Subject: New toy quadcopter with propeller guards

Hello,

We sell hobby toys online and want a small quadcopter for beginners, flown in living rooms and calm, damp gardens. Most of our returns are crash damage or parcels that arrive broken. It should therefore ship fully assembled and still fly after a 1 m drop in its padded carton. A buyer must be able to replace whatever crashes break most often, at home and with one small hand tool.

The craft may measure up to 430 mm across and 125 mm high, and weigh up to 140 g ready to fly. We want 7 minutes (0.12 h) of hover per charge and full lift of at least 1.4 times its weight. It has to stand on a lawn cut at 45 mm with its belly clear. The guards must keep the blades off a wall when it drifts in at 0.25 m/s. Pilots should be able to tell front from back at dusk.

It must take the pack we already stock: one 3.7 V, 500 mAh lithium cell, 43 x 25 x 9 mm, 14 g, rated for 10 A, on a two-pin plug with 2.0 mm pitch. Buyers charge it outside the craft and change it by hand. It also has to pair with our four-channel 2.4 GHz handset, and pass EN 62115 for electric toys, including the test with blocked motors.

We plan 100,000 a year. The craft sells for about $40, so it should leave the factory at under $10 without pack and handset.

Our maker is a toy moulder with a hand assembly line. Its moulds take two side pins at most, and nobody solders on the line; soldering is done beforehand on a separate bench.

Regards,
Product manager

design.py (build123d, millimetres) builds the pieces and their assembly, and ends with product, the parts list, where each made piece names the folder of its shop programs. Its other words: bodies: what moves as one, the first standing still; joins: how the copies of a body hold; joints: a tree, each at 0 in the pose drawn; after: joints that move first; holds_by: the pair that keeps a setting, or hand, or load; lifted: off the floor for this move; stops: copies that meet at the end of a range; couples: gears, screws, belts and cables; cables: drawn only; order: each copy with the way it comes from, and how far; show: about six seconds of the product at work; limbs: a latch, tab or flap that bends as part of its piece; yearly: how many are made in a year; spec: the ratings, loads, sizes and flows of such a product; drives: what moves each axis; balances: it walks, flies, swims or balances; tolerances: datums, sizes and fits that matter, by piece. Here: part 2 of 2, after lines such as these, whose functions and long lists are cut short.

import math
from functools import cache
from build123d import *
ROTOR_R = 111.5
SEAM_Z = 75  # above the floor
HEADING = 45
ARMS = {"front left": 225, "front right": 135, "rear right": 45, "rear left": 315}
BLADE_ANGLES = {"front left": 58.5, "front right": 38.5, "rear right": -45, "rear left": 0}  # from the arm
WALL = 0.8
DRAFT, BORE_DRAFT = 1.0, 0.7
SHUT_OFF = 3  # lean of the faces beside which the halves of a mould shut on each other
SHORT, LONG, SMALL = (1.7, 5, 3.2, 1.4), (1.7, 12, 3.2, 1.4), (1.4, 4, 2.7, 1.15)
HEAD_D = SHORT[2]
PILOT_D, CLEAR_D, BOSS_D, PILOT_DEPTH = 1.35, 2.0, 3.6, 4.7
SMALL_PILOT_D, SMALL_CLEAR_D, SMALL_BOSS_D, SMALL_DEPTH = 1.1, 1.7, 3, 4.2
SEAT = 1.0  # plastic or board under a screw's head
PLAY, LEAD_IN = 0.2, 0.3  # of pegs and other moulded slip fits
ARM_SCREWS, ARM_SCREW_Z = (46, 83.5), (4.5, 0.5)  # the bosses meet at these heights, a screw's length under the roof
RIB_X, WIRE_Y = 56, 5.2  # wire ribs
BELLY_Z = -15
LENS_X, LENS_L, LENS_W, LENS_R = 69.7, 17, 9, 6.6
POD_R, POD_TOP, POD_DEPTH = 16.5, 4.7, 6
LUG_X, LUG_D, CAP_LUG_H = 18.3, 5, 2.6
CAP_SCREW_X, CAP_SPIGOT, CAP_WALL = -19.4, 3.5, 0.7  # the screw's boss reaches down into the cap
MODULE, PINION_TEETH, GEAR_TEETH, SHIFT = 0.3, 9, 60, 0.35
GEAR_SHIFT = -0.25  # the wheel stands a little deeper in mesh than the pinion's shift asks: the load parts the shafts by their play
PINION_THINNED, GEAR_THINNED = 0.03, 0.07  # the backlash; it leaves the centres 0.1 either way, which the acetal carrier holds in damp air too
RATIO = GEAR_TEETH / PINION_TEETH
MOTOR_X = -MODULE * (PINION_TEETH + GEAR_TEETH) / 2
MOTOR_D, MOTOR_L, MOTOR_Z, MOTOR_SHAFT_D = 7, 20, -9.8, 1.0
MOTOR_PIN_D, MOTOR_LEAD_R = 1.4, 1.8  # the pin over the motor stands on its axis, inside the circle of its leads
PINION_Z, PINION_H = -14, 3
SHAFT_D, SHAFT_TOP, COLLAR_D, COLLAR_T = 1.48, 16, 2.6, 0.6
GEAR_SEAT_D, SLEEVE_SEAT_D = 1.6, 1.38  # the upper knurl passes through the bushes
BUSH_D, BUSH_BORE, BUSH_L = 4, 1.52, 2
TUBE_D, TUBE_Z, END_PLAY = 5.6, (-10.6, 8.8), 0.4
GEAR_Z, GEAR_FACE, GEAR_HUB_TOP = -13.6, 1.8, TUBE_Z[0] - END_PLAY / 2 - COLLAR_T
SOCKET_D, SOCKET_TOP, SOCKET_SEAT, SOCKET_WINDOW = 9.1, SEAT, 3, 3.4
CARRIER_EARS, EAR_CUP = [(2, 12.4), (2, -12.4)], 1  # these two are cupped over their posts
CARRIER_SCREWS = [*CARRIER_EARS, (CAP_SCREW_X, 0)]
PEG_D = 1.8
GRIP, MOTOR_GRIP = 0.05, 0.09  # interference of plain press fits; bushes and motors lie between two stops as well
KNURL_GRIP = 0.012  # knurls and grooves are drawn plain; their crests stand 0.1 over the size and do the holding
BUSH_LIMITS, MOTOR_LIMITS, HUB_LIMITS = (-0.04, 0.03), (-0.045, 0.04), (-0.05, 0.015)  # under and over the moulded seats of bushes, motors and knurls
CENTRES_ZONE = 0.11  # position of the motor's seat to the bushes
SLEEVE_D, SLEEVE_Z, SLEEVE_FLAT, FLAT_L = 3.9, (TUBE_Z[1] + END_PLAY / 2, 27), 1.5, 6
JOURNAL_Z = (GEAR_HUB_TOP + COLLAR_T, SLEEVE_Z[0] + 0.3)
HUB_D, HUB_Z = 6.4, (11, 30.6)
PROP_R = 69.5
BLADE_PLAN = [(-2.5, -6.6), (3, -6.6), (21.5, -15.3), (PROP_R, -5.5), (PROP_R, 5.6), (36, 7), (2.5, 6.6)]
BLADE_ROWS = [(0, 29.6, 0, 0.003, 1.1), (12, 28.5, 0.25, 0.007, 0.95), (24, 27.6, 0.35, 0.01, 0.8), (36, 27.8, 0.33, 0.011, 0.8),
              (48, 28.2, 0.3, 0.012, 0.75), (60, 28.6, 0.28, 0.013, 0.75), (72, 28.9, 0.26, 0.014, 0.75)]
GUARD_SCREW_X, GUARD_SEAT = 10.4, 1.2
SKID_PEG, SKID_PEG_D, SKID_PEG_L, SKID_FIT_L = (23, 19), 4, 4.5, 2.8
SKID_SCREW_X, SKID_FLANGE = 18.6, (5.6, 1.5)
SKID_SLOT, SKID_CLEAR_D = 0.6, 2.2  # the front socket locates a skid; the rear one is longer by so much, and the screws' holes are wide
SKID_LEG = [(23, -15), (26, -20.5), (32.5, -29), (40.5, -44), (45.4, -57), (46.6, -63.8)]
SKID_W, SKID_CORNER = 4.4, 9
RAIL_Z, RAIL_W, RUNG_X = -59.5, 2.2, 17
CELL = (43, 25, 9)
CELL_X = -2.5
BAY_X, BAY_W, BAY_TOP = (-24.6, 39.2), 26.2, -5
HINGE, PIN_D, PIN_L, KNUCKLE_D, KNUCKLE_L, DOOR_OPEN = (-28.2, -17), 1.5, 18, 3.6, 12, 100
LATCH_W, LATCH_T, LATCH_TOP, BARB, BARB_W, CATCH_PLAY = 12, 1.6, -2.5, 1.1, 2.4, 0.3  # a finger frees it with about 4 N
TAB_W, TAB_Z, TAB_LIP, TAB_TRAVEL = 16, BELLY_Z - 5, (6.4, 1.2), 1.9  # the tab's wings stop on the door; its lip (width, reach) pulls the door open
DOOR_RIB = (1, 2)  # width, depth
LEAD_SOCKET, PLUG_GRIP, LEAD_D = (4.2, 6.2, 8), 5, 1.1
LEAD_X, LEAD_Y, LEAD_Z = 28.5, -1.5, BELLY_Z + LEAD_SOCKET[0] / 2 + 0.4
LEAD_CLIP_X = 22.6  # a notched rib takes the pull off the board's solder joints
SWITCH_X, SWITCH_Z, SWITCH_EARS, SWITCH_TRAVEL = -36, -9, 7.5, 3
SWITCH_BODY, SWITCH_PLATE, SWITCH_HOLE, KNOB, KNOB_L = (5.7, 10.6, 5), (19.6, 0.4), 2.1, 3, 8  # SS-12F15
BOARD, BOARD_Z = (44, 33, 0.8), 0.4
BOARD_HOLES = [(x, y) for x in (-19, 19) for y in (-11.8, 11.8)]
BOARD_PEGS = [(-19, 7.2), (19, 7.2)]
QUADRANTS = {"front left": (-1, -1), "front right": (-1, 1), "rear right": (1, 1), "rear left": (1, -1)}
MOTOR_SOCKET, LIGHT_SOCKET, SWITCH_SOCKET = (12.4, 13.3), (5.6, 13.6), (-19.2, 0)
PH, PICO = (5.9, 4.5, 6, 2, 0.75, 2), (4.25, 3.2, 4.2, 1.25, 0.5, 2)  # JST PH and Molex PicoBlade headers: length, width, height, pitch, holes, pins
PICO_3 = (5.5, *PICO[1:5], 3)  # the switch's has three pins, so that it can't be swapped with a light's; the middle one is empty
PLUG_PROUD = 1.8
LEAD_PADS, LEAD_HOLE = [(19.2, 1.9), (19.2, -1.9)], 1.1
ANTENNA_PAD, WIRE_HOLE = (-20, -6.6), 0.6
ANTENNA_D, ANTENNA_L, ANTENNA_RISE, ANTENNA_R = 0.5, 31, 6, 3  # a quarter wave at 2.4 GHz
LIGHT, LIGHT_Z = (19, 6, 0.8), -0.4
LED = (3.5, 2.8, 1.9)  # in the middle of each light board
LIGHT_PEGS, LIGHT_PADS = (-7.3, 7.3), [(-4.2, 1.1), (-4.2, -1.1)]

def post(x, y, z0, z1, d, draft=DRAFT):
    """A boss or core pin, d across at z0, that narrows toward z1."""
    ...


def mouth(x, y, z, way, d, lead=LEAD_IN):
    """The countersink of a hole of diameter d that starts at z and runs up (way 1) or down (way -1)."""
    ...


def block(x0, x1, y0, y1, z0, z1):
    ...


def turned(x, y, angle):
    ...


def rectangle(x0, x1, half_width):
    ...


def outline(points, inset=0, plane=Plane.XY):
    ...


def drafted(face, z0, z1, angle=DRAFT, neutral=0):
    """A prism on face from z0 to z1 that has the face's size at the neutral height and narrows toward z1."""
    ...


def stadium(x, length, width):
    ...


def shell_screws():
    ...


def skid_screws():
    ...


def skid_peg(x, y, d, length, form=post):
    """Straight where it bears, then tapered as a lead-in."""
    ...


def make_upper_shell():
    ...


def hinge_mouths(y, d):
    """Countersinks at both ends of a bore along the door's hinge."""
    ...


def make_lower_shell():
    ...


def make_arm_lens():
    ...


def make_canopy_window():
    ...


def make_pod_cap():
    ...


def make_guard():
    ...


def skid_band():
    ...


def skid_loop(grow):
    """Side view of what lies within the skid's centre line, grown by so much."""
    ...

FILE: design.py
def make_skid():
    foot_z = SKID_W / 2 - SEAM_Z
    with BuildSketch(Plane.XZ) as loop:
        add(skid_loop(SKID_W / 2))
        add(skid_loop(-SKID_W / 2), mode=Mode.SUBTRACT)
        with Locations((0, RAIL_Z)):
            Rectangle(2 * SKID_LEG[-2][0] + 1, RAIL_W)
        with Locations(*((s * RUNG_X, (RAIL_Z + foot_z) / 2) for s in (1, -1))):
            Rectangle(RAIL_W, RAIL_Z - foot_z)
    with BuildPart() as skid:
        extrude(loop.sketch, amount=70, dir=(0, 1, 0))
        add(skid_band(), mode=Mode.INTERSECT)
        # Each leg ends in a flange: its peg takes the bending, and a screw keeps it on
        (peg_x, y), (width, thickness) = SKID_PEG, SKID_FLANGE
        for s in (1, -1):
            with BuildSketch(Plane.XY.offset(BELLY_Z)):
                SlotCenterPoint((s * (peg_x + SKID_SCREW_X) / 2, y), (s * peg_x, y), width)
                with Locations((s * SKID_SCREW_X, y)):
                    Circle(SKID_CLEAR_D / 2, mode=Mode.SUBTRACT)
            extrude(amount=-thickness)
            add(skid_peg(s * peg_x, y, SKID_PEG_D - PLAY / 2, SKID_PEG_L))
    return skid.part


# ---------------------------------------------------------------- Rotor
def blade_sheet(hand, below, above, reach=18):
    """The twisted sheet that both blades are cut from, between two shares of its thickness."""
    sections = []
    for x, z, slope, camber, t in [(-r[0], r[1], -r[2], *r[3:]) for r in BLADE_ROWS[:0:-1]] + BLADE_ROWS:
        low, high = ([Vector(x, y, z + hand * slope * y - camber * y * y + share * t) for y in (-reach, 0, reach)] for share in (below, above))
        sections.append(Wire([Edge.make_spline(high, parameters=[0, 1, 2]), Edge.make_line(high[2], low[2]), Edge.make_spline(low[::-1], parameters=[0, 1, 2]), Edge.make_line(low[0], high[0])]))
    return Solid.make_loft(sections)


def drive_form(play):
    """The sleeve's taper with its flat, which runs out in a ramp; with play, the propeller's bore."""
    top, flat, foot = SLEEVE_Z[1], SLEEVE_FLAT + play, SLEEVE_Z[1] - FLAT_L + 4 * play
    side_view = [(flat - 0.01, top + 1), (flat + 0.06, foot), (flat + 1.2, foot - 3), (4, foot - 3), (4, top + 1)]
    with BuildPart() as form:
        add(post(0, 0, top, SLEEVE_Z[0], SLEEVE_D + 2 * play, -0.5))
        add(Solid.extrude(outline(side_view, plane=Plane.XZ.offset(-3)), (0, -6, 0)), mode=Mode.SUBTRACT)
    return form.part


def propeller(hand):
    """The flat in the hub carries the torque; the screw only keeps the propeller on, and its formed thread locks it."""
    half = [(x, hand * y) for x, y in BLADE_PLAN[1:-1]]
    with BuildPart() as prop:
        with BuildSketch() as plan:
            add(outline(half + [(-x, -y) for x, y in half]))
            fillet([v for v in plan.vertices() if abs(v.X) == PROP_R], 3)
            fillet([v for v in plan.vertices() if abs(abs(v.X) - BLADE_PLAN[2][0]) < 0.01], 4)
        extrude(amount=40)
        add(blade_sheet(hand, -0.5, 0.5), mode=Mode.INTERSECT)
        add(post(0, 0, HUB_Z[1], HUB_Z[0], HUB_D, 0.5))
        add([drive_form(0.05), post(0, 0, SLEEVE_Z[1] - 1, 32, CLEAR_D, 0), post(0, 0, SLEEVE_Z[1] + SEAT, 32, HEAD_D + 1.1, 0)], mode=Mode.SUBTRACT)
        chamfer(prop.faces().sort_by(Axis.Z)[0].inner_wires()[0].edges(), 0.4)
    return prop.part


def make_propeller_a():
    """Clockwise from above."""
    return propeller(-1)


def make_propeller_b():
    """Anticlockwise from above."""
    return propeller(1)


def make_propeller_sleeve():
    """The screw's hole runs through to the shaft, so that a 1 mm punch drives a bent shaft out from above."""
    with BuildPart() as sleeve:
        add(drive_form(0))
        chamfer(sleeve.faces().sort_by(Axis.Z)[-1].edges(), 0.3)
        add([post(0, 0, SLEEVE_Z[0], SHAFT_TOP, SLEEVE_SEAT_D - KNURL_GRIP, 0), post(0, 0, SLEEVE_Z[1], SHAFT_TOP, PILOT_D + 0.05, 0.5)], mode=Mode.SUBTRACT)
        chamfer(sleeve.faces().sort_by(Axis.Z)[0].inner_wires()[0].edges(), 0.3)
    return sleeve.part


def teeth(count, shift, thinned, phase=0):
    """Involute spur teeth, 20 degrees; the first one is centred on phase."""
    pitch_r, angle = MODULE * count / 2, math.radians(20)
    base_r, tip_r, root_r = pitch_r * math.cos(angle), pitch_r + MODULE * (0.95 + shift), pitch_r - MODULE * (1.4 - shift)
    involute = lambda r: math.tan(a := math.acos(min(base_r / r, 1))) - a
    half = lambda r: math.degrees((MODULE * (math.pi / 2 + 2 * shift * math.tan(angle)) - thinned) / (2 * pitch_r) + involute(pitch_r) - involute(r))
    start_r = max(base_r, root_r)
    radii = (start_r, (start_r + tip_r) / 2, tip_r)
    edges = []
    for k in range(count):
        mid = phase + 360 * k / count
        up, down = ([turned(r, 0, mid + s * half(r)) for r in radii] for s in (-1, 1))
        edges += [Edge.make_three_point_arc(*up), Edge.make_line(up[-1], down[-1]), Edge.make_three_point_arc(*down[::-1])]
        following = turned(start_r, 0, mid + 360 / count - half(start_r))
        edges.append(Edge.make_three_point_arc(down[0], turned(root_r, 0, mid + 180 / count), following) if start_r > root_r else Edge.make_line(down[0], following))
    return Face(Wire(edges))


def make_main_gear():
    """Pressed on from below, against the shaft's collar: with the pod's cap off, a worn one is pulled off downward."""
    with BuildPart() as gear:
        extrude(teeth(GEAR_TEETH, GEAR_SHIFT, GEAR_THINNED, 180 / GEAR_TEETH).moved(Pos(0, 0, GEAR_Z)), amount=GEAR_FACE)
        add(post(0, 0, GEAR_Z + GEAR_FACE, GEAR_Z, MODULE * GEAR_TEETH - 0.2, -45), mode=Mode.INTERSECT)
        add(post(0, 0, GEAR_Z + 0.9, GEAR_Z + GEAR_FACE, 15.2, 0), mode=Mode.SUBTRACT)
        add(post(0, 0, GEAR_Z, GEAR_HUB_TOP, BUSH_D - 0.2))
        with BuildSketch(Plane.XY.offset(GEAR_Z)):
            with PolarLocations(5.1, 6):
                Circle(2.1)
            Circle((GEAR_SEAT_D - KNURL_GRIP) / 2)
        extrude(amount=4, mode=Mode.SUBTRACT)
        chamfer(gear.faces().sort_by(Axis.Z)[-1].inner_wires()[0].edges(), 0.2)
    return gear.part


def make_pinion():
    """Its teeth, like the wheel's, are chamfered at the end where the two slide into mesh."""
    with BuildPart() as pinion:
        extrude(teeth(PINION_TEETH, SHIFT, PINION_THINNED), amount=PINION_H)
        add(post(0, 0, 0, PINION_H, MODULE * PINION_TEETH, -45), mode=Mode.INTERSECT)
        add(post(0, 0, 0, PINION_H, MOTOR_SHAFT_D - KNURL_GRIP, 0), mode=Mode.SUBTRACT)
        chamfer(pinion.faces().sort_by(Axis.Z)[-1].inner_wires()[0].edges(), 0.15)
    return pinion.part


def shaft_profile(journal_d):
    """Half section: the gear's seat, the collar that carries the lift on the lower bush, journal, the sleeve's seat."""
    collar, seat, journal, top = (d / 2 for d in (COLLAR_D, GEAR_SEAT_D, journal_d, SLEEVE_SEAT_D))
    foot, (z0, z1) = GEAR_Z - LEAD_IN, JOURNAL_Z
    return [(0, foot), (seat - LEAD_IN, foot), (seat, GEAR_Z), (seat, GEAR_HUB_TOP), (collar, GEAR_HUB_TOP), (collar, z0), (journal, z0),
            (journal, z1 - 0.3), (top, z1), (top, SHAFT_TOP - 0.2), (top - 0.2, SHAFT_TOP), (0, SHAFT_TOP)]


def make_rotor_shaft():
    """Headed, knurled on both seats, hardened, and ground on the journal."""
    with BuildPart() as shaft:
        with BuildSketch(Plane.XZ):
            Polygon(*shaft_profile(SHAFT_D), align=None)
        revolve(axis=Axis.Z)
    return shaft.part


def socket_windows():
    """Open in both sides of the motor's socket, above its seat, so that air reaches the can."""
    return drafted(outline(rectangle(MOTOR_X - SOCKET_WINDOW / 2, MOTOR_X + SOCKET_WINDOW / 2, SOCKET_D / 2 + 0.35)), SOCKET_TOP + 1, MOTOR_Z + SOCKET_SEAT + 0.3, SHUT_OFF)


def make_motor_carrier():
    z0, z1 = TUBE_Z
    cup_d = SMALL_BOSS_D + PLAY + 1.5
    with BuildPart() as carrier:
        with BuildSketch():
            for x, y in CARRIER_EARS:
                SlotCenterPoint((x / 2, y / 2), (x, y), SMALL_BOSS_D + 0.4)
            with Locations(*CARRIER_EARS):
                Circle(cup_d / 2)
            SlotCenterPoint((CAP_SCREW_X / 2, 0), (CAP_SCREW_X, 0), BOSS_D + 0.2)
            with Locations((MOTOR_X, 0)):  # it bridges the socket's windows
                RectangleRounded(SOCKET_WINDOW + 2.6, SOCKET_D + 2.5, 1.5)
        extrude(amount=SEAT)
        add([post(0, 0, 0, z, TUBE_D, BORE_DRAFT) for z in TUBE_Z])
        add([post(MOTOR_X, 0, 0, z, SOCKET_D, BORE_DRAFT) for z in (z0, SOCKET_TOP)])
        add(drafted(outline(rectangle(MOTOR_X, 0, 0.5)), 0, z0 + 0.5, BORE_DRAFT))
        for x, y in CARRIER_EARS:  # a rib under each ear, and the cup that locates it
            add(drafted(stadium(5.25, 10.5, 0.9).moved(Rot(0, 0, math.degrees(math.atan2(y, x)))), 0, -2.4, BORE_DRAFT))
            add(post(x, y, 0, -EAR_CUP, cup_d, 0))
            add(post(x, y, 0, -EAR_CUP, SMALL_BOSS_D + PLAY, 0).fuse(mouth(x, y, -EAR_CUP, 1, SMALL_BOSS_D + PLAY, 0.2)), mode=Mode.SUBTRACT)
        # Motor socket: a seat grips the can's end; above it four ribs guide the can and leave gaps for air
        with BuildPart(mode=Mode.PRIVATE) as bore:
            add(post(MOTOR_X, 0, MOTOR_Z + SOCKET_SEAT, SOCKET_TOP, MOTOR_D + 0.45, -BORE_DRAFT))
            rib = drafted(outline(rectangle(0, 2, 0.7)), MOTOR_Z, SOCKET_TOP - 0.6, BORE_DRAFT, MOTOR_Z + SOCKET_SEAT)
            add([rib.moved(Pos(MOTOR_X, 0, 0) * Rot(0, 0, a) * Pos((MOTOR_D - MOTOR_GRIP) / 2, 0, 0)) for a in range(45, 360, 90)], mode=Mode.SUBTRACT)
            add([post(MOTOR_X, 0, MOTOR_Z, MOTOR_Z + SOCKET_SEAT, MOTOR_D - MOTOR_GRIP, 0), post(MOTOR_X, 0, z0 - 1, MOTOR_Z + 1, 4.2, 0)])
        add([bore.part, socket_windows()], mode=Mode.SUBTRACT)
        # Bearing tube: a seat with a lead-in at each end
        for z, way in ((z0, 1), (z1, -1)):
            add(post(0, 0, z, z + way * BUSH_L, BUSH_D - GRIP, 0), mode=Mode.SUBTRACT)
            add(post(0, 0, z, z + way * 0.3, BUSH_D + 0.3, 30), mode=Mode.SUBTRACT)
            add(post(0, 0, 0, z, 3.4, -0.5), mode=Mode.SUBTRACT)
        add([post(x, y, -1, 2, SMALL_CLEAR_D, 0) for x, y in CARRIER_SCREWS], mode=Mode.SUBTRACT)
    return carrier.part


# ---------------------------------------------------------------- Battery door
def latch_line():
    """Side view of the door's spring latch: up from the door, over, and down to the catch."""
    x, h = BAY_X[1], LATCH_T / 2
    return [(x - 5.9, BELLY_Z - WALL), (x - 5.5, LATCH_TOP - h), (x - 2.7, LATCH_TOP - h), (x - 0.15 - h, BELLY_Z + WALL + CATCH_PLAY)]


def latch_draft():
    """The latch narrows a little toward its bend."""
    return drafted(outline(rectangle(BAY_X[1] - 10, BAY_X[1] + 10, LATCH_W / 2)), TAB_Z - 1, 0, SHUT_OFF, BELLY_Z)


def make_battery_door():
    foot, top_in, top_out, catch = latch_line()
    h, under, (lip_w, lip) = LATCH_T / 2, BELLY_Z - WALL, TAB_LIP
    face, back = catch[0] + h, catch[0] - h
    tab = [(face - 0.1, TAB_Z), (back + 0.1, TAB_Z)]
    with BuildPart() as spring:  # with a barb at each edge
        with BuildSketch(Plane.XZ):
            add(outline([(foot[0] - h, under), (top_in[0] - h, LATCH_TOP), (top_out[0] + h, LATCH_TOP), (face, catch[1]), *tab, (back, catch[1]),
                         (top_out[0] - h + 0.15, LATCH_TOP - LATCH_T), (top_in[0] + h - 0.1, LATCH_TOP - LATCH_T), (foot[0] + h, under)]))
        extrude(amount=LATCH_W / 2, both=True)
        for s in (1, -1):
            with BuildSketch(Plane.XZ.offset(s * LATCH_W / 2)):
                add(outline([(face - 0.5, catch[1]), (BAY_X[1] + BARB, catch[1]), (BAY_X[1] + BARB, catch[1] + 0.4), (face - 0.8, catch[1] + 4)]))
            extrude(amount=-s * BARB_W)
        add(latch_draft(), mode=Mode.INTERSECT)
    with BuildPart() as door:
        with BuildSketch(Plane.XY.offset(under)) as plan:
            add(outline(rectangle(BAY_X[0] - 0.8, BAY_X[1] + 0.8, BAY_W / 2 + 0.8)))
            fillet(plan.vertices(), 1.5)
            add([outline(rectangle(foot[0] + h, BAY_X[1] + 2, LATCH_W / 2 + 0.5)), outline(rectangle(back - TAB_TRAVEL, BAY_X[1] + 2, TAB_W / 2 + 1))], mode=Mode.SUBTRACT)
            with Locations((CELL_X + 5, 0)):  # slots cool the cell
                with GridLocations(6, 0, 7, 1):
                    SlotOverall(21, 3.6, rotation=90, mode=Mode.SUBTRACT)
        extrude(amount=WALL)
        # A rib along both sides, behind the knuckle and under the latch's foot keeps the door from bowing
        (rib_w, rib_h), x0, y = DOOR_RIB, BAY_X[0] - 0.4, BAY_W / 2 + 0.2
        rib = drafted(outline(rectangle(x0, BAY_X[1], y)), under, under - rib_h, 2, under)
        add(rib.cut(*(drafted(outline(rectangle(a, b, y - rib_w)), under - rib_h - 1, under + 1, 2, under) for a, b in ((x0 + rib_w, foot[0] - rib_w), (foot[0], BAY_X[1] + 5)))))
        # The spring, the tab's wings, and the lip between the barbs
        add([spring.part, drafted(outline(rectangle(back, face, TAB_W / 2)), BELLY_Z, TAB_Z, neutral=catch[1])])
        with BuildSketch(Plane.XZ):
            add(outline([(face - 0.5, catch[1]), (face, catch[1]), (face + 0.08, TAB_Z + 1), (face + lip, TAB_Z + 1), (face + lip, TAB_Z), (face - 0.5, TAB_Z)]))
        extrude(amount=lip_w / 2, both=True)
        # Knuckle, with a heel that meets the belly when the door is open
        with BuildSketch(Plane.XZ):
            with Locations(HINGE):
                Circle(KNUCKLE_D / 2)
                heel_y = BELLY_Z - HINGE[1]
                add(outline([(0, 0), (0.02 - KNUCKLE_D / 2, -0.1), turned(-2.4, heel_y, DOOR_OPEN), turned(-2.4, heel_y - 1.1, DOOR_OPEN), turned(-1, -1.2, DOOR_OPEN)]))
                add(outline([(0, 0), (1.2, -1.2), (4.4, heel_y - WALL), (4.4, heel_y - 0.25), (0, heel_y - 0.25)]))
                Circle(PIN_D / 2 + 0.1, mode=Mode.SUBTRACT)
        extrude(amount=KNUCKLE_L / 2, both=True)
        add(hinge_mouths(KNUCKLE_L / 2, PIN_D + PLAY), mode=Mode.SUBTRACT)
    return door.part


# ---------------------------------------------------------------- Boards
def drilled_board(size, radius, holes):
    with BuildPart() as board:
        with BuildSketch():
            RectangleRounded(*size[:2], radius)
            for x, y, d in holes:
                with Locations((x, y)):
                    Circle(d / 2, mode=Mode.SUBTRACT)
        extrude(amount=size[2])
    return board.part


def board_sockets():
    """Each header on the flight board: its kind, place and angle."""
    return [*((PH, i * MOTOR_SOCKET[0], j * MOTOR_SOCKET[1], 90 + 90 * i) for i, j in QUADRANTS.values()),
            *((PICO, i * LIGHT_SOCKET[0], j * LIGHT_SOCKET[1], 90 + 90 * i) for i, j in QUADRANTS.values()), (PICO_3, *SWITCH_SOCKET, 90)]


def pin_row(kind):
    """Where a header's pins stand along it, from pin 1 on."""
    pitch, count = kind[3], kind[5]
    return [(k - (count - 1) / 2) * pitch for k in range(count)]


def make_flight_board():
    pins = [(x + dx, y + dy, kind[4]) for kind, x, y, angle in board_sockets() for dx, dy in (turned(along, 0, angle) for along in pin_row(kind))]
    return drilled_board(BOARD, 2, [*((x, y, SMALL_CLEAR_D) for x, y in BOARD_HOLES), *((x, y, PEG_D + PLAY) for x, y in BOARD_PEGS), *((x, y, LEAD_HOLE) for x, y in LEAD_PADS), (*ANTENNA_PAD, WIRE_HOLE), *pins])


def light_board():
    return drilled_board(LIGHT, 1, [*((x, 0, PEG_D + PLAY) for x in LIGHT_PEGS), *((x, y, WIRE_HOLE) for x, y in LIGHT_PADS)])


def make_front_light_board():
    return light_board()


def make_rear_light_board():
    return light_board()


# ---------------------------------------------------------------- Bought parts
def tapping_screw(d, length, head_d, head_h):
    with BuildPart() as screw:
        with BuildSketch(Plane.XZ):
            Polygon((0, -length), (0.15, -length), (d / 2, 0.8 * d - length), (d / 2, 0), (head_d / 2, 0), (head_d / 2, 0.58 * head_h), (0.35 * head_d, head_h), (0, head_h), align=None)
        revolve(axis=Axis.Z)
        with BuildSketch(Plane.XY.offset(head_h)):
            Rectangle(1.1 * d, 0.3 * d)
            Rectangle(0.3 * d, 1.1 * d)
        extrude(amount=-0.65 * head_h, mode=Mode.SUBTRACT)
    return screw.part


def make_motor_can():
    with BuildPart() as can:
        Cylinder(MOTOR_D / 2, MOTOR_L, align=(Align.CENTER, Align.CENTER, Align.MIN))
        chamfer(can.edges().filter_by(GeomType.CIRCLE), 0.3)
        add(post(0, 0, 0, MOTOR_L - 3, MOTOR_SHAFT_D + 0.05, 0), mode=Mode.SUBTRACT)
    return can.part


def make_motor_rotor():
    with BuildPart() as rotor:
        add(post(0, 0, PINION_Z - MOTOR_Z, MOTOR_L - 3.1, MOTOR_SHAFT_D, 0))
        chamfer(rotor.edges().group_by(Axis.Z)[0], 0.1)
    return rotor.part


def make_bush():
    with BuildPart() as bush:
        Cylinder(BUSH_D / 2, BUSH_L, align=(Align.CENTER, Align.CENTER, Align.MIN))
        chamfer(bush.edges().filter_by(GeomType.CIRCLE), 0.15)
        Hole(BUSH_BORE / 2)
    return bush.part


def make_hinge_pin():
    with BuildPart() as pin:
        Cylinder(PIN_D / 2, PIN_L, align=(Align.CENTER, Align.CENTER, Align.MIN))
        chamfer(pin.edges().filter_by(GeomType.CIRCLE), LEAD_IN)
    return pin.part


def make_led():
    with BuildPart() as led:
        Box(*LED, align=(Align.CENTER, Align.CENTER, Align.MIN))
    return led.part


def make_antenna():
    """Solid wire, bent once; it stands in the board and points into the nose."""
    reach = ANTENNA_L - ANTENNA_RISE + ANTENNA_R * (2 - math.pi / 2)
    with BuildPart() as antenna:
        with BuildLine(Plane.XZ):
            FilletPolyline((0, -BOARD[2] - 0.8), (0, ANTENNA_RISE), (-reach, ANTENNA_RISE), radius=ANTENNA_R)
        with BuildSketch(Plane.XY.offset(-BOARD[2] - 0.8)):
            Circle(ANTENNA_D / 2)
        sweep()
    return antenna.part


def make_cell():
    with BuildPart() as cell:
        Box(*CELL, align=(Align.CENTER, Align.CENTER, Align.MIN))
        fillet(cell.edges().filter_by(Axis.X), 1.5)
    return cell.part


def make_switch_body():
    width, length, height = SWITCH_BODY
    with BuildPart() as body:
        with BuildSketch():
            RectangleRounded(width, SWITCH_PLATE[0], 1)
            with Locations((0, SWITCH_EARS), (0, -SWITCH_EARS)):
                Circle(SWITCH_HOLE / 2, mode=Mode.SUBTRACT)
        extrude(amount=SWITCH_PLATE[1])
        Box(width, length, height, align=(Align.CENTER, Align.CENTER, Align.MIN))
        add([block(-0.6, 0.6, y - 0.2, y + 0.2, height, height + 2.5) for y in (-3, 0, 3)])  # terminals
        add([block(-KNOB / 2 - 0.1, KNOB / 2 + 0.1, -(KNOB + SWITCH_TRAVEL) / 2, (KNOB + SWITCH_TRAVEL) / 2, -1, 1),
             block(-2.2, 2.2, -2.6 - SWITCH_TRAVEL / 2, 2.6 + SWITCH_TRAVEL / 2, SWITCH_PLATE[1], 3)], mode=Mode.SUBTRACT)
    return body.part


def make_switch_slider():
    with BuildPart() as slider:
        add([block(-KNOB / 2, KNOB / 2, -KNOB / 2, KNOB / 2, -KNOB_L, 1), block(-2.15, 2.15, -2.5, 2.5, SWITCH_PLATE[1] + 0.05, 2.95)])
        chamfer(slider.edges().group_by(Axis.Z)[0], 0.3)
    return slider.part


def plug_body(kind, play):
    """A plug with its key, as it sits in a header."""
    length, width, height = kind[:3]
    x, y = length / 2 - 0.55 + play, width / 2 - 0.55 + play
    return block(-x, x, -y, y, 1.2, height + PLUG_PROUD).fuse(block(-0.4 - play, 0.4 + play, 0, width / 2, 2, height + PLUG_PROUD))


def header(kind):
    length, width, height, _, hole, _ = kind
    with BuildPart() as part:
        Box(length, width, height, align=(Align.CENTER, Align.CENTER, Align.MIN))
        add(plug_body(kind, -GRIP / 2), mode=Mode.SUBTRACT)
        add([post(x, 0, -2.2, 0, hole - 0.15, 0) for x in pin_row(kind)])
    return part.part


def plug(kind):
    with BuildPart() as part:
        add([plug_body(kind, 0), block(-kind[0] / 2, kind[0] / 2, -kind[1] / 2 + 0.3, kind[1] / 2, kind[2] + PLUG_PROUD - 0.8, kind[2] + PLUG_PROUD)])
    return part.part


def make_battery_socket():
    with BuildPart() as socket:
        Box(*LEAD_SOCKET, align=(Align.CENTER, Align.CENTER, Align.MIN))
        add(battery_plug(-GRIP / 2), mode=Mode.SUBTRACT)
    return socket.part


def battery_plug(play=0):
    x, y = LEAD_SOCKET[0] / 2, LEAD_SOCKET[1] / 2 + play
    with BuildPart() as part:
        add([block(0.6 - x, x - 0.9, 0.6 - y, y - 0.6, 0, 4.5), block(0, x - 0.4, -0.5, 0.5, 0, 4.5), block(0.2 - x, x - 0.2, 0.2 - y, y - 0.2, -PLUG_GRIP, 0)])
    return part.part


# ---------------------------------------------------------------- Places
craft = Pos(0, 0, SEAM_Z) * Rot(0, 0, HEADING)
arm = {name: craft * Rot(0, 0, a) for name, a in ARMS.items()}
pod = {name: place * Pos(ROTOR_R, 0, 0) for name, place in arm.items()}
hub = {name: place * Rot(0, 0, BLADE_ANGLES[name]) for name, place in pod.items()}
board_top = BOARD_Z + BOARD[2]
connector = craft * Pos(LEAD_X, LEAD_Y, LEAD_Z) * Plane((0, 0, 0), x_dir=(0, 0, 1), z_dir=(0, 1, 0)).location
upward = Rot(180, 0, 0)  # a screw that goes in from below


def at(place, x=0, y=0, z=0):
    return [round(v, 3) for v in (place * Pos(x, y, z)).position]


def way(place, x=0, y=0, z=0):
    return [round(v, 4) for v in ((place * Pos(x, y, z)).position - place.position).normalized()]


if __name__ == "__main__":
    short_screw, long_screw, small_screw = tapping_screw(*SHORT), tapping_screw(*LONG), tapping_screw(*SMALL)
    lens, cap, guard, skid, prop_a, prop_b = make_arm_lens(), make_pod_cap(), make_guard(), make_skid(), make_propeller_a(), make_propeller_b()
    carrier, bush, shaft, gear, sleeve = make_motor_carrier(), make_bush(), make_rotor_shaft(), make_main_gear(), make_propeller_sleeve()
    can, rotor, pinion, front_light, rear_light = make_motor_can(), make_motor_rotor(), make_pinion(), make_front_light_board(), make_rear_light_board()
    ph_header, ph_plug, pico_header, pico_plug, led = header(PH), plug(PH), header(PICO), plug(PICO), make_led()
    sockets = [craft * Pos(x, y, board_top) * Rot(0, 0, angle) for _, x, y, angle in board_sockets()]
    assembly = Compound(children=[
        craft * make_lower_shell(),  # Lower shell-1
        craft * make_upper_shell(),  # Upper shell-1
        craft * make_canopy_window(),  # Canopy window-1
        *[p * lens for p in arm.values()],  # Arm lens
        *[p * cap for p in pod.values()],  # Pod cap
        *[p * guard for p in pod.values()],  # Guard
        *[craft * Rot(0, 0, a) * skid for a in (0, 180)],  # Skid
        *[hub[n] * prop_a for n in ("front left", "rear right")],  # Propeller A
        *[hub[n] * prop_b for n in ("front right", "rear left")],  # Propeller B
        *[p * sleeve for p in hub.values()],  # Propeller sleeve
        *[p * shaft for p in pod.values()],  # Rotor shaft
        *[p * gear for p in pod.values()],  # Main gear
        *[p * carrier for p in pod.values()],  # Motor carrier
        *[p * Pos(0, 0, z) * bush for z in (TUBE_Z[0], TUBE_Z[1] - BUSH_L) for p in pod.values()],  # Bush
        *[p * Pos(MOTOR_X, 0, MOTOR_Z) * can for p in pod.values()],  # Motor can
        *[p * Pos(MOTOR_X, 0, MOTOR_Z) * rotor for p in pod.values()],  # Motor rotor
        *[p * Pos(MOTOR_X, 0, PINION_Z) * pinion for p in pod.values()],  # Pinion
        craft * Pos(0, 0, BOARD_Z) * make_flight_board(),  # Flight board-1
        *[arm[n] * Pos(LENS_X, 0, LIGHT_Z) * front_light for n in ("front left", "front right")],  # Front light board
        *[arm[n] * Pos(LENS_X, 0, LIGHT_Z) * rear_light for n in ("rear right", "rear left")],  # Rear light board
        *[arm[n] * Pos(LENS_X, 0, LIGHT_Z + LIGHT[2]) * led for n in ("front left", "front right")],  # Front LED
        *[arm[n] * Pos(LENS_X, 0, LIGHT_Z + LIGHT[2]) * led for n in ("rear right", "rear left")],  # Rear LED
        *[p * ph_header for p in sockets[:4]],  # Motor header
        *[p * ph_plug for p in sockets[:4]],  # Motor plug
        *[p * pico_header for p in sockets[4:8]],  # Small header
        *[p * pico_plug for p in sockets[4:8]],  # Small plug
        sockets[8] * header(PICO_3),  # Switch header-1
        sockets[8] * plug(PICO_3),  # Switch plug-1
        craft * Pos(*ANTENNA_PAD, board_top) * make_antenna(),  # Antenna-1
        craft * Pos(SWITCH_X, 0, SWITCH_Z) * make_switch_body(),  # Switch body-1
        craft * Pos(SWITCH_X, -SWITCH_TRAVEL / 2, SWITCH_Z) * make_switch_slider(),  # Switch slider-1
        craft * Pos(CELL_X, 0, BELLY_Z) * make_cell(),  # Battery-1
        connector * make_battery_socket(),  # Battery socket-1
        connector * battery_plug(),  # Battery plug-1
        craft * make_battery_door(),  # Battery door-1
        craft * Pos(HINGE[0], PIN_L / 2, HINGE[1]) * Rot(90, 0, 0) * make_hinge_pin(),  # Hinge pin-1
        *[craft * Pos(x, y, z - SEAT) * upward * short_screw for x, y, z in shell_screws()],  # Shell screw
        *[p * Pos(x, y, SEAT) * small_screw for p in pod.values() for x, y in CARRIER_SCREWS],  # Carrier screw
        *[p * Pos(CAP_SCREW_X, 0, -POD_DEPTH - CAP_SPIGOT - SEAT) * upward * short_screw for p in pod.values()],  # Cap screw
        *[p * Pos(LUG_X, 0, -POD_DEPTH - CAP_LUG_H) * upward * long_screw for p in pod.values()],  # Lug screw
        *[p * Pos(GUARD_SCREW_X, 0, POD_TOP + GUARD_SEAT) * short_screw for p in pod.values()],  # Guard screw
        *[p * Pos(0, 0, SLEEVE_Z[1] + SEAT) * short_screw for p in hub.values()],  # Propeller screw
        *[craft * Pos(x, y, board_top) * small_screw for x, y in BOARD_HOLES],  # Board screw
        *[craft * Pos(SWITCH_X, s * SWITCH_EARS, SWITCH_Z + SWITCH_PLATE[1]) * short_screw for s in (1, -1)],  # Switch screw
        *[craft * Pos(x, y, BELLY_Z - SKID_FLANGE[1]) * upward * short_screw for x, y in skid_screws()],  # Skid screw
    ])


# ---------------------------------------------------------------- Wiring
def wire(d, colour, points, first, last):
    """A lead through points of the airframe, with the ways in which it leaves and arrives."""
    steps = [(Vector(b) - Vector(a)).normalized() for a, b in zip(points, points[1:])]
    ways = [Vector(first), *(a + b for a, b in zip(steps, steps[1:])), Vector(last)]
    return {"d": d, "finish": f"{colour} plastic", "through": [["airframe", at(craft, *p), way(craft, *w)] for p, w in zip(points, ways)]}

def arm_leads(name):
    """The motor pair and the light pair of one arm: over the board's edge, past the bosses, through the rib's notches."""
    i, j = QUADRANTS[name]
    mirrored = lambda points: [(i * x, j * y, z) for x, y, z in points]
    in_arm = lambda points: [(*turned(x, y, 45), z) for x, y, z in points]
    motor_x, motor_top = ROTOR_R + MOTOR_X, MOTOR_Z + MOTOR_L
    leads = []
    for s, motor_colour, light_colour in zip((1, -1), ("red", "blue") if i * j > 0 else ("white", "black"), ("yellow", "green")):
        x, y, z = MOTOR_SOCKET[0] + s * PH[3] / 2, MOTOR_SOCKET[1], board_top + PH[2] + PLUG_PROUD
        lane = -WIRE_Y - s * 0.4
        points = [(x, y, z), (x + 3, y + 0.3 - s * 0.4, z + 3), (x + 7, y + 1.5 - s * 0.6, z + 0.6),
                  *in_arm([(35, lane + 0.6, 3.5), (ARM_SCREWS[0], lane, 0.4), (RIB_X, lane, -1.2), (LENS_X, lane, -1), (ARM_SCREWS[1], lane + 0.3, 0),
                           (91, -2.4 - s * 0.45, 2.2), (94.2, -0.8 - s * 0.7, 6.5), (95.9, -s * 1.1, 10), (98.6, -s * 1.4, motor_top + 1.9), (motor_x, -s * MOTOR_LEAD_R, motor_top)])]
        leads.append(wire(0.6, motor_colour, mirrored(points), (0, 0, 1), (i * 0.25, j * 0.25, -1)))
        x, y, z = LIGHT_SOCKET[0] + s * PICO[3] / 2, LIGHT_SOCKET[1], board_top + PICO[2] + PLUG_PROUD
        lane, (pad_x, pad_y) = WIRE_Y - s * 0.35, LIGHT_PADS[s * i * j < 0]  # the outer pin is plus; the light boards are turned, not mirrored
        points = [(x, y, z), (x + 1.2, y + 2.2, z + 2.6), (x + 4, y + 5 - s * 0.3, z + 0.4),
                  *in_arm([(26, lane + 1.8, 3.6), (36, lane + 0.2, 1.6), (ARM_SCREWS[0], lane, 0), (RIB_X, lane, -1), (60, lane - 0.9, 0.8), (63.2, pad_y + 1.4 + s * 0.3, 3),
                           (LENS_X + pad_x, pad_y, LIGHT_Z + LIGHT[2])])]
        leads.append(wire(0.5, light_colour, mirrored(points), (0, 0, 1), (0, 0, -1)))
    return leads


def body_leads():
    """The cell's lead; the board's lead, 50 mm long, through its clip and the bay's roof; the switch's pair."""
    leads = []
    cell_end, plug_end, socket_end = CELL_X + CELL[0] / 2, LEAD_Y - PLUG_GRIP, LEAD_Y + LEAD_SOCKET[2]
    for s, colour, (x, y) in zip((1, -1), ("red", "black"), LEAD_PADS):
        lane, clip_z = LEAD_X + s, BAY_TOP + WALL + 0.6 + LEAD_D / 2
        points = [(cell_end, 5 + s, -8), (23 + s * 0.6, 1.5, -8.2), (23 + s * 0.6, plug_end, -8.6), (25.7 + s * 0.8, plug_end - 4 - s * 0.5, -10.8), (lane, plug_end, LEAD_Z)]
        leads.append(wire(LEAD_D, colour, points, (1, 0, 0), (0, 1, 0)))
        points = [(x, y, BOARD_Z), (LEAD_CLIP_X, s * LEAD_D / 2, clip_z), (27 + s * 0.6, -1.6 + s * 0.6, -1.6), (lane, -6.6, -0.2), (lane, -10.4, -3.6), (lane, -6.6, -7.2),
                  (lane, 0, -6.8), (lane, socket_end, -6), (lane, socket_end + 3.7, -9.4), (lane, socket_end, LEAD_Z)]
        leads.append(wire(LEAD_D, colour, points, (0, 0, -1), (0, -1, 0)))
        z = board_top + PICO[2] + PLUG_PROUD
        leads.append(wire(0.5, "red", [(SWITCH_SOCKET[0], s * PICO_3[3], z), (-24, 0.6 + s * 1.2, z + 3.5), (-33, 1.3 + s * 1.3, 5.5), (SWITCH_X, 1.5 + s * 1.5, SWITCH_Z + SWITCH_BODY[2] + 2.5)], (0, 0, 1), (0, 0, -1)))
    return leads


# ---------------------------------------------------------------- Product
def made(name, material, finish):
    return {name: {"folder": name.lower().replace(" ", "_"), "material": material, "finish": finish}}


def copies(name, count):
    return [f"{name}-{k + 1}" for k in range(count)]


UP, DOWN = [0, 0, 1], [0, 0, -1]
WHITE, BLACK = "#f4f3ee plastic", "#17181a plastic"
NUMBERED = list(enumerate(ARMS, 1))
PROPELLERS = dict(zip(ARMS, ("Propeller A-1", "Propeller B-1", "Propeller A-2", "Propeller B-2")))
SENSE = dict(zip(ARMS, (-1, 1, -1, 1)))  # anticlockwise from above is +1
LIGHTS = copies("Front light board", 2) + copies("Rear light board", 2)
LEDS = copies("Front LED", 2) + copies("Rear LED", 2)
SOLDERED = copies("Motor header", 4) + copies("Small header", 4) + ["Switch header-1", "Antenna-1"]
MOTOR = "coreless brushed DC motor 7 x 20, 3.7 V 6 W, 14500 rpm/V, knurled 1 mm shaft"
SWITCH = "slide switch SS-12F15-G8, 50 V 0.5 A"
BUSH_SEATS, MOTOR_SEAT = [[0, 0, TUBE_Z[0] + BUSH_L / 2], [0, 0, TUBE_Z[1] - BUSH_L / 2]], [MOTOR_X, 0, MOTOR_Z + SOCKET_SEAT / 2]
LATCH_ROOT = ((latch_line()[1][0] + latch_line()[2][0]) / 2, 0, LATCH_TOP - LATCH_T / 2)
LATCH_OPEN = round(math.degrees(math.atan(TAB_TRAVEL / (LATCH_ROOT[2] - BELLY_Z + WALL))), 1)


def put(pieces, origin=None, travel=30):
    return {"put": pieces, "from": origin, "travel": travel} if origin else {"put": pieces}


def drive_steps(k):
    return [
        {"group": f"spindle {k}", "steps": [put([f"Rotor shaft-{k}"]), put([f"Main gear-{k}"], DOWN, 8)]},
        {"group": f"motor {k}", "steps": [put([f"Motor can-{k}", f"Motor rotor-{k}"]), put([f"Pinion-{k}"], DOWN, 8)]},
        # The motor is pressed home first; the wheel then slides into mesh in plain view, turning freely in its bushes
        {"group": f"drive {k}", "steps": [put([f"Motor carrier-{k}"]), put([f"Bush-{k}"], DOWN, 6), put([f"Bush-{k + 4}"], UP, 6), put([f"@motor {k}"], UP, 30),
                                          put([f"@spindle {k}"], DOWN, 35), put([f"Propeller sleeve-{k}"], UP, 12)]},
    ]


def spin(turns, **more):
    """Where the rotors stand after so many turns; more: extra turns of single rotors."""
    return {f"{n} rotor": SENSE[n] * 360 * (turns + more.get(n.replace(" ", "_"), 0)) for n in ARMS}


product = {
    "name": "Toy quadcopter with propeller guards",
    "yearly": 100000,
    "pieces": {
        **made("Lower shell", "ABS", BLACK), **made("Upper shell", "ABS", WHITE), **made("Pod cap", "PP", WHITE), **made("Battery door", "PP", BLACK),
        **made("Canopy window", "PS", "#2c302c plastic"), **made("Arm lens", "PS", "clear"),
        **made("Guard", "PP", "#0b62dc plastic"), **made("Skid", "PP", BLACK), **made("Propeller A", "PP", WHITE), **made("Propeller B", "PP", WHITE),
        **made("Propeller sleeve", "acetal (POM)", WHITE), **made("Main gear", "acetal (POM)", WHITE), **made("Pinion", "PA6", WHITE), **made("Motor carrier", "acetal (POM)", BLACK),
        **made("Rotor shaft", "stainless steel 420", "stainless steel"),
        **made("Flight board", "FR4", "green plastic"), **made("Front light board", "FR4", "green plastic"), **made("Rear light board", "FR4", "green plastic"),
        "Motor can": {"bought": MOTOR, "material": "steel", "finish": "nickel", "grams": 2.9},
        "Motor rotor": {"bought": MOTOR, "material": "steel", "finish": "stainless steel", "grams": 0.13},
        "Bush": {"bought": "oil-filled sintered bronze plain bearing 1.5 x 4 x 2", "material": "sintered bronze", "finish": "bronze", "grams": 0.14},
        "Battery": {"bought": "lithium polymer cell 3.7 V 500 mAh 25C with protection board (10 A cut-out, own thermistor)", "finish": "aluminium", "grams": 14},
        "Battery socket": {"bought": "battery connector socket, 2 solid pins, 2.0 mm pitch, keyed, 9 A", "material": "PA6", "finish": WHITE, "grams": 0.2},
        "Battery plug": {"bought": "battery connector plug, 2 solid pins, 2.0 mm pitch, keyed, 9 A", "material": "PA6", "finish": WHITE, "grams": 0.15},
        "Motor header": {"bought": "JST B2B-PH-K connector header, 2 A", "material": "PA6", "finish": WHITE, "grams": 0.12},
        "Motor plug": {"bought": "JST PHR-2 connector plug, 2 A", "material": "PA6", "finish": WHITE, "grams": 0.08},
        "Small header": {"bought": "Molex PicoBlade 53047-0210 connector header, 1 A", "material": "PA6", "finish": WHITE, "grams": 0.05},
        "Small plug": {"bought": "Molex PicoBlade 51021-0200 connector plug, 1 A", "material": "PA6", "finish": WHITE, "grams": 0.03},
        "Switch header": {"bought": "Molex PicoBlade 53047-0310 connector header, 1 A", "material": "PA6", "finish": WHITE, "grams": 0.07},
        "Switch plug": {"bought": "Molex PicoBlade 51021-0300 connector plug, 1 A", "material": "PA6", "finish": WHITE, "grams": 0.04},
        "Antenna": {"bought": "2.4 GHz wire antenna, solid enamelled copper 0.5 mm", "material": "copper", "finish": "copper", "grams": 0.06},
        "Front LED": {"bought": "green LED, PLCC-2, 3.5 x 2.8 x 1.9, 20 mA", "material": "PA6", "finish": "#18c93c plastic", "grams": 0.03},
        "Rear LED": {"bought": "red LED, PLCC-2, 3.5 x 2.8 x 1.9, 20 mA", "material": "PA6", "finish": "#e02020 plastic", "grams": 0.03},
        "Switch body": {"bought": SWITCH, "material": "steel", "finish": "nickel", "grams": 0.6},
        "Switch slider": {"bought": SWITCH, "material": "acetal (POM)", "finish": BLACK, "grams": 0.1},
        "Hinge pin": {"bought": f"grooved pin {PIN_D} x {PIN_L} to ISO 8740", "material": "steel", "finish": "zinc steel", "grams": 0.25},
        **{f"{use} screw": {"bought": f"TAPPING {size[0]}x{size[1]}"} for size, uses in (
            (SHORT, ("Shell", "Cap", "Guard", "Propeller", "Switch", "Skid")), (LONG, ("Lug",)), (SMALL, ("Carrier", "Board"))) for use in uses},
    },
    "bodies": {
        "airframe": ["Lower shell-1"],
        **{f"{n} rotor": [PROPELLERS[n], f"Propeller sleeve-{k}", f"Propeller screw-{k}", f"Rotor shaft-{k}", f"Main gear-{k}"] for k, n in NUMBERED},
        **{f"{n} armature": [f"Motor rotor-{k}", f"Pinion-{k}"] for k, n in NUMBERED},
        "door": ["Battery door-1"],
        "slider": ["Switch slider-1"],
    },
    "joins": [
        *([a, b, "press"] for k, _ in NUMBERED for a, b in (
            (f"Bush-{k}", f"Motor carrier-{k}"), (f"Bush-{k + 4}", f"Motor carrier-{k}"), (f"Motor can-{k}", f"Motor carrier-{k}"), (f"Pinion-{k}", f"Motor rotor-{k}"),
            (f"Main gear-{k}", f"Rotor shaft-{k}"), (f"Propeller sleeve-{k}", f"Rotor shaft-{k}"))),
        ["Hinge pin-1", "Lower shell-1", "press"],
        # Plugs are held by their sprung contacts and friction locks, and pull out by hand
        *([f"{kind} plug-{k + 1}", f"{kind} {mate}-{k + 1}", "press"] for kind, mate, count in (("Motor", "header", 4), ("Small", "header", 4), ("Switch", "header", 1), ("Battery", "socket", 1)) for k in range(count)),
        *([c, "Flight board-1", "solder"] for c in SOLDERED),
        *([c, "Upper shell-1", "glue"] for c in copies("Arm lens", 4) + ["Canopy window-1"]),
        *([c, "Lower shell-1", "glue"] for c in LIGHTS),
        *([c, board, "solder"] for c, board in zip(LEDS, LIGHTS)),
    ],
    "joints": [
        *({"name": f"{n} rotor", "type": "hinge", "on": "airframe", "moves": f"{n} rotor", "at": at(pod[n]), "axis": UP} for n in ARMS),
        *({"name": f"{n} motor", "type": "hinge", "on": "airframe", "moves": f"{n} armature", "at": at(pod[n], MOTOR_X), "axis": UP} for n in ARMS),
        {"name": "battery door", "type": "hinge", "on": "airframe", "moves": "door", "at": at(craft, HINGE[0], 0, HINGE[1]), "axis": way(craft, y=1), "range": [0, DOOR_OPEN],
         "after": {"latch": LATCH_OPEN}, "holds_by": ["Battery door-1", "Lower shell-1"], "lifted": True},
        {"name": "power switch", "type": "slide", "on": "airframe", "moves": "slider", "at": at(craft, SWITCH_X, 0, SWITCH_Z), "axis": way(craft, y=1), "range": [0, SWITCH_TRAVEL],
         "holds_by": ["Switch slider-1", "Switch body-1"]},
    ],
    "limbs": [{"name": "latch", "of": "Battery door-1", "box": [[LATCH_ROOT[0] + 0.6, -TAB_W / 2 - 0.3, TAB_Z - 1], [BAY_X[1] + 2, TAB_W / 2 + 0.3, LATCH_TOP + 1]],
               "at": at(craft, *LATCH_ROOT), "axis": way(craft, y=1), "range": [0, LATCH_OPEN]}],
    "stops": [{"joint": "battery door", "at": a, "between": ["Battery door-1", "Lower shell-1"]} for a in (0, DOOR_OPEN)],
    "couples": [{"follows": f"{n} motor", "drive": f"{n} rotor", "ratio": -RATIO, "between": [f"Pinion-{k}", f"Main gear-{k}"]} for k, n in NUMBERED],
    # The drive's mouldings are precision work: their seats grip at either limit, and the gears stay in mesh
    "tolerances": {
        "Motor carrier": {"datums": [[CAP_SCREW_X, BOSS_D / 3, 0], BUSH_SEATS[0], MOTOR_SEAT],
                          "features": [*({"at": seat, "size": BUSH_LIMITS} for seat in BUSH_SEATS), {"at": MOTOR_SEAT, "size": MOTOR_LIMITS, "position": CENTRES_ZONE}]},
        **{name: {"features": [{"at": [0, 0, z], "size": HUB_LIMITS}]}
           for name, z in (("Main gear", GEAR_Z + GEAR_FACE / 2), ("Pinion", PINION_H / 2), ("Propeller sleeve", (SLEEVE_Z[0] + SHAFT_TOP) / 2))},
    },
    # Estimated for a winding of 0.55 ohm, through 9:60 at 90%: 1.1 A gives the rated torque and 1.6 A the peak. Hover asks 3.7 mN m at 3750 rpm.
    # A full cell drives 1.6 A up to the top speed. In still air that is 4800 rpm and 49 g a rotor, 1.6 times the weight in all.
    "drives": [{"joint": f"{n} rotor", "by": [f"Motor can-{k}", f"Motor rotor-{k}"], "rated": 0.004, "peak": 0.006, "speed": 31500} for k, n in NUMBERED],
    "balances": True,
    # Rails
    #   VBAT  3.7 V, 3 A in hover and 6.6 A at most: the cell (10 A cut-out), through its 9 A plug and the 22 AWG lead to J10, straight to the four motor headers.
    #   VSW   3.7 V, 0.15 A: VBAT through the slide switch (J9, pins 1 and 3) to the regulator and the lights. Off, the gate resistors hold all motors off.
    #   +3V0  3.0 V, 50 mA: regulator U4 to processor U1, inertial sensor U2 (I2C) and transceiver U3 (SPI, wire antenna at J11).
    # Loads
    #   Motors, 1.6 A peak each: J1 to J4 (2 A) from the MOSFETs Q1 to Q4 (5 A), a 30 AWG pair along each arm.
    #     Unlimited, a motor would start or stall at 4.5 A. Each MOSFET therefore stands on a shunt (R11 to R14), which U1 reads every millisecond.
    #     U1 raises a duty by 1% a millisecond at most, cuts it back to hold 1.6 A, and after 10 s there eases it toward the rated 1.1 A.
    #     U1 takes a motor's current as its shunt's mean over the duty, and works out its back-EMF from duty and cell voltage (R7, R8), less the drops in winding, leads and diode.
    #     A motor that takes over 1.1 A with under 0.8 V of back-EMF for 0.5 s is blocked: all four stop until the throttle is closed, as they do when the radio is lost.
    #   Light boards, 20 mA each: J5 to J8 from Q5, a pair along each arm. There are no brakes or encoders.
    "cables": [lead for n in ARMS for lead in arm_leads(n)] + body_leads(),
    # All leads are soldered on the bench before their boards go in; the battery's socket is fed through the bay's roof as the flight board is lowered
    "order": [
        *(step for k, _ in NUMBERED for step in drive_steps(k)),
        {"group": "electronics", "steps": [put(["Flight board-1"]), put(SOLDERED, UP, 8)]},
        *({"group": f"light {k}", "steps": [put([board]), put([c], UP, 8)]} for k, (board, c) in enumerate(zip(LIGHTS, LEDS), 1)),
        {"group": "top", "steps": [put(["Upper shell-1"]), put(copies("Arm lens", 4) + ["Canopy window-1"], DOWN, 30)]},
        {"group": "connector", "steps": [put(["Battery socket-1"]), put(["Battery plug-1"], way(craft, y=-1), 8)]},
        put(["Lower shell-1"]),
        *(put([f"@drive {k}"], UP) for k, _ in NUMBERED),
        put(copies("Carrier screw", len(ARMS) * len(CARRIER_SCREWS)), UP, 35),
        *(put([f"@light {k}"], UP, 10) for k, _ in NUMBERED),
        put(["Switch body-1", "Switch slider-1"], UP), put(copies("Switch screw", 2), UP),
        put(["@electronics"], UP), put(copies("Board screw", 4), UP),
        put(copies("Motor plug", 4) + copies("Small plug", 4) + ["Switch plug-1"], UP, 12),
        put(["@top"], UP, 40), put(copies("Shell screw", len(shell_screws())), DOWN),
        put(copies("Pod cap", 4), DOWN, 20), put(copies("Cap screw", 4) + copies("Lug screw", 4), DOWN),
        put(copies("Guard", 4), UP, 35), put(copies("Guard screw", 4), UP, 35),
        put(list(PROPELLERS.values()), UP), put(copies("Propeller screw", 4), UP, 12),
        put(["Battery-1"], DOWN), put(["@connector"], DOWN),
        put(["Battery door-1"], DOWN), put(["Hinge pin-1"], way(craft, y=1), 40),
        put(copies("Skid", 2), DOWN, 15), put(copies("Skid screw", 4), DOWN, 12),
    ],
    "show": [
        {"move": {"power switch": SWITCH_TRAVEL}, "seconds": 0.4},
        {"light": True, "seconds": 0.5},
        {"move": spin(2), "seconds": 1.4},
        {"move": spin(7), "seconds": 1.8, "steady": True},  # hover: all alike
        {"move": spin(10, rear_left=2, rear_right=2), "seconds": 1.3, "steady": True},  # forward: the rear pair runs faster
        {"move": spin(13, front_left=2, rear_right=4, rear_left=2), "seconds": 1.3, "steady": True},  # yaw: one diagonal runs faster
    ],
    "spec": {"grams": 123, "volts": 3.7, "watts": 11, "run_hours": 0.12},
}
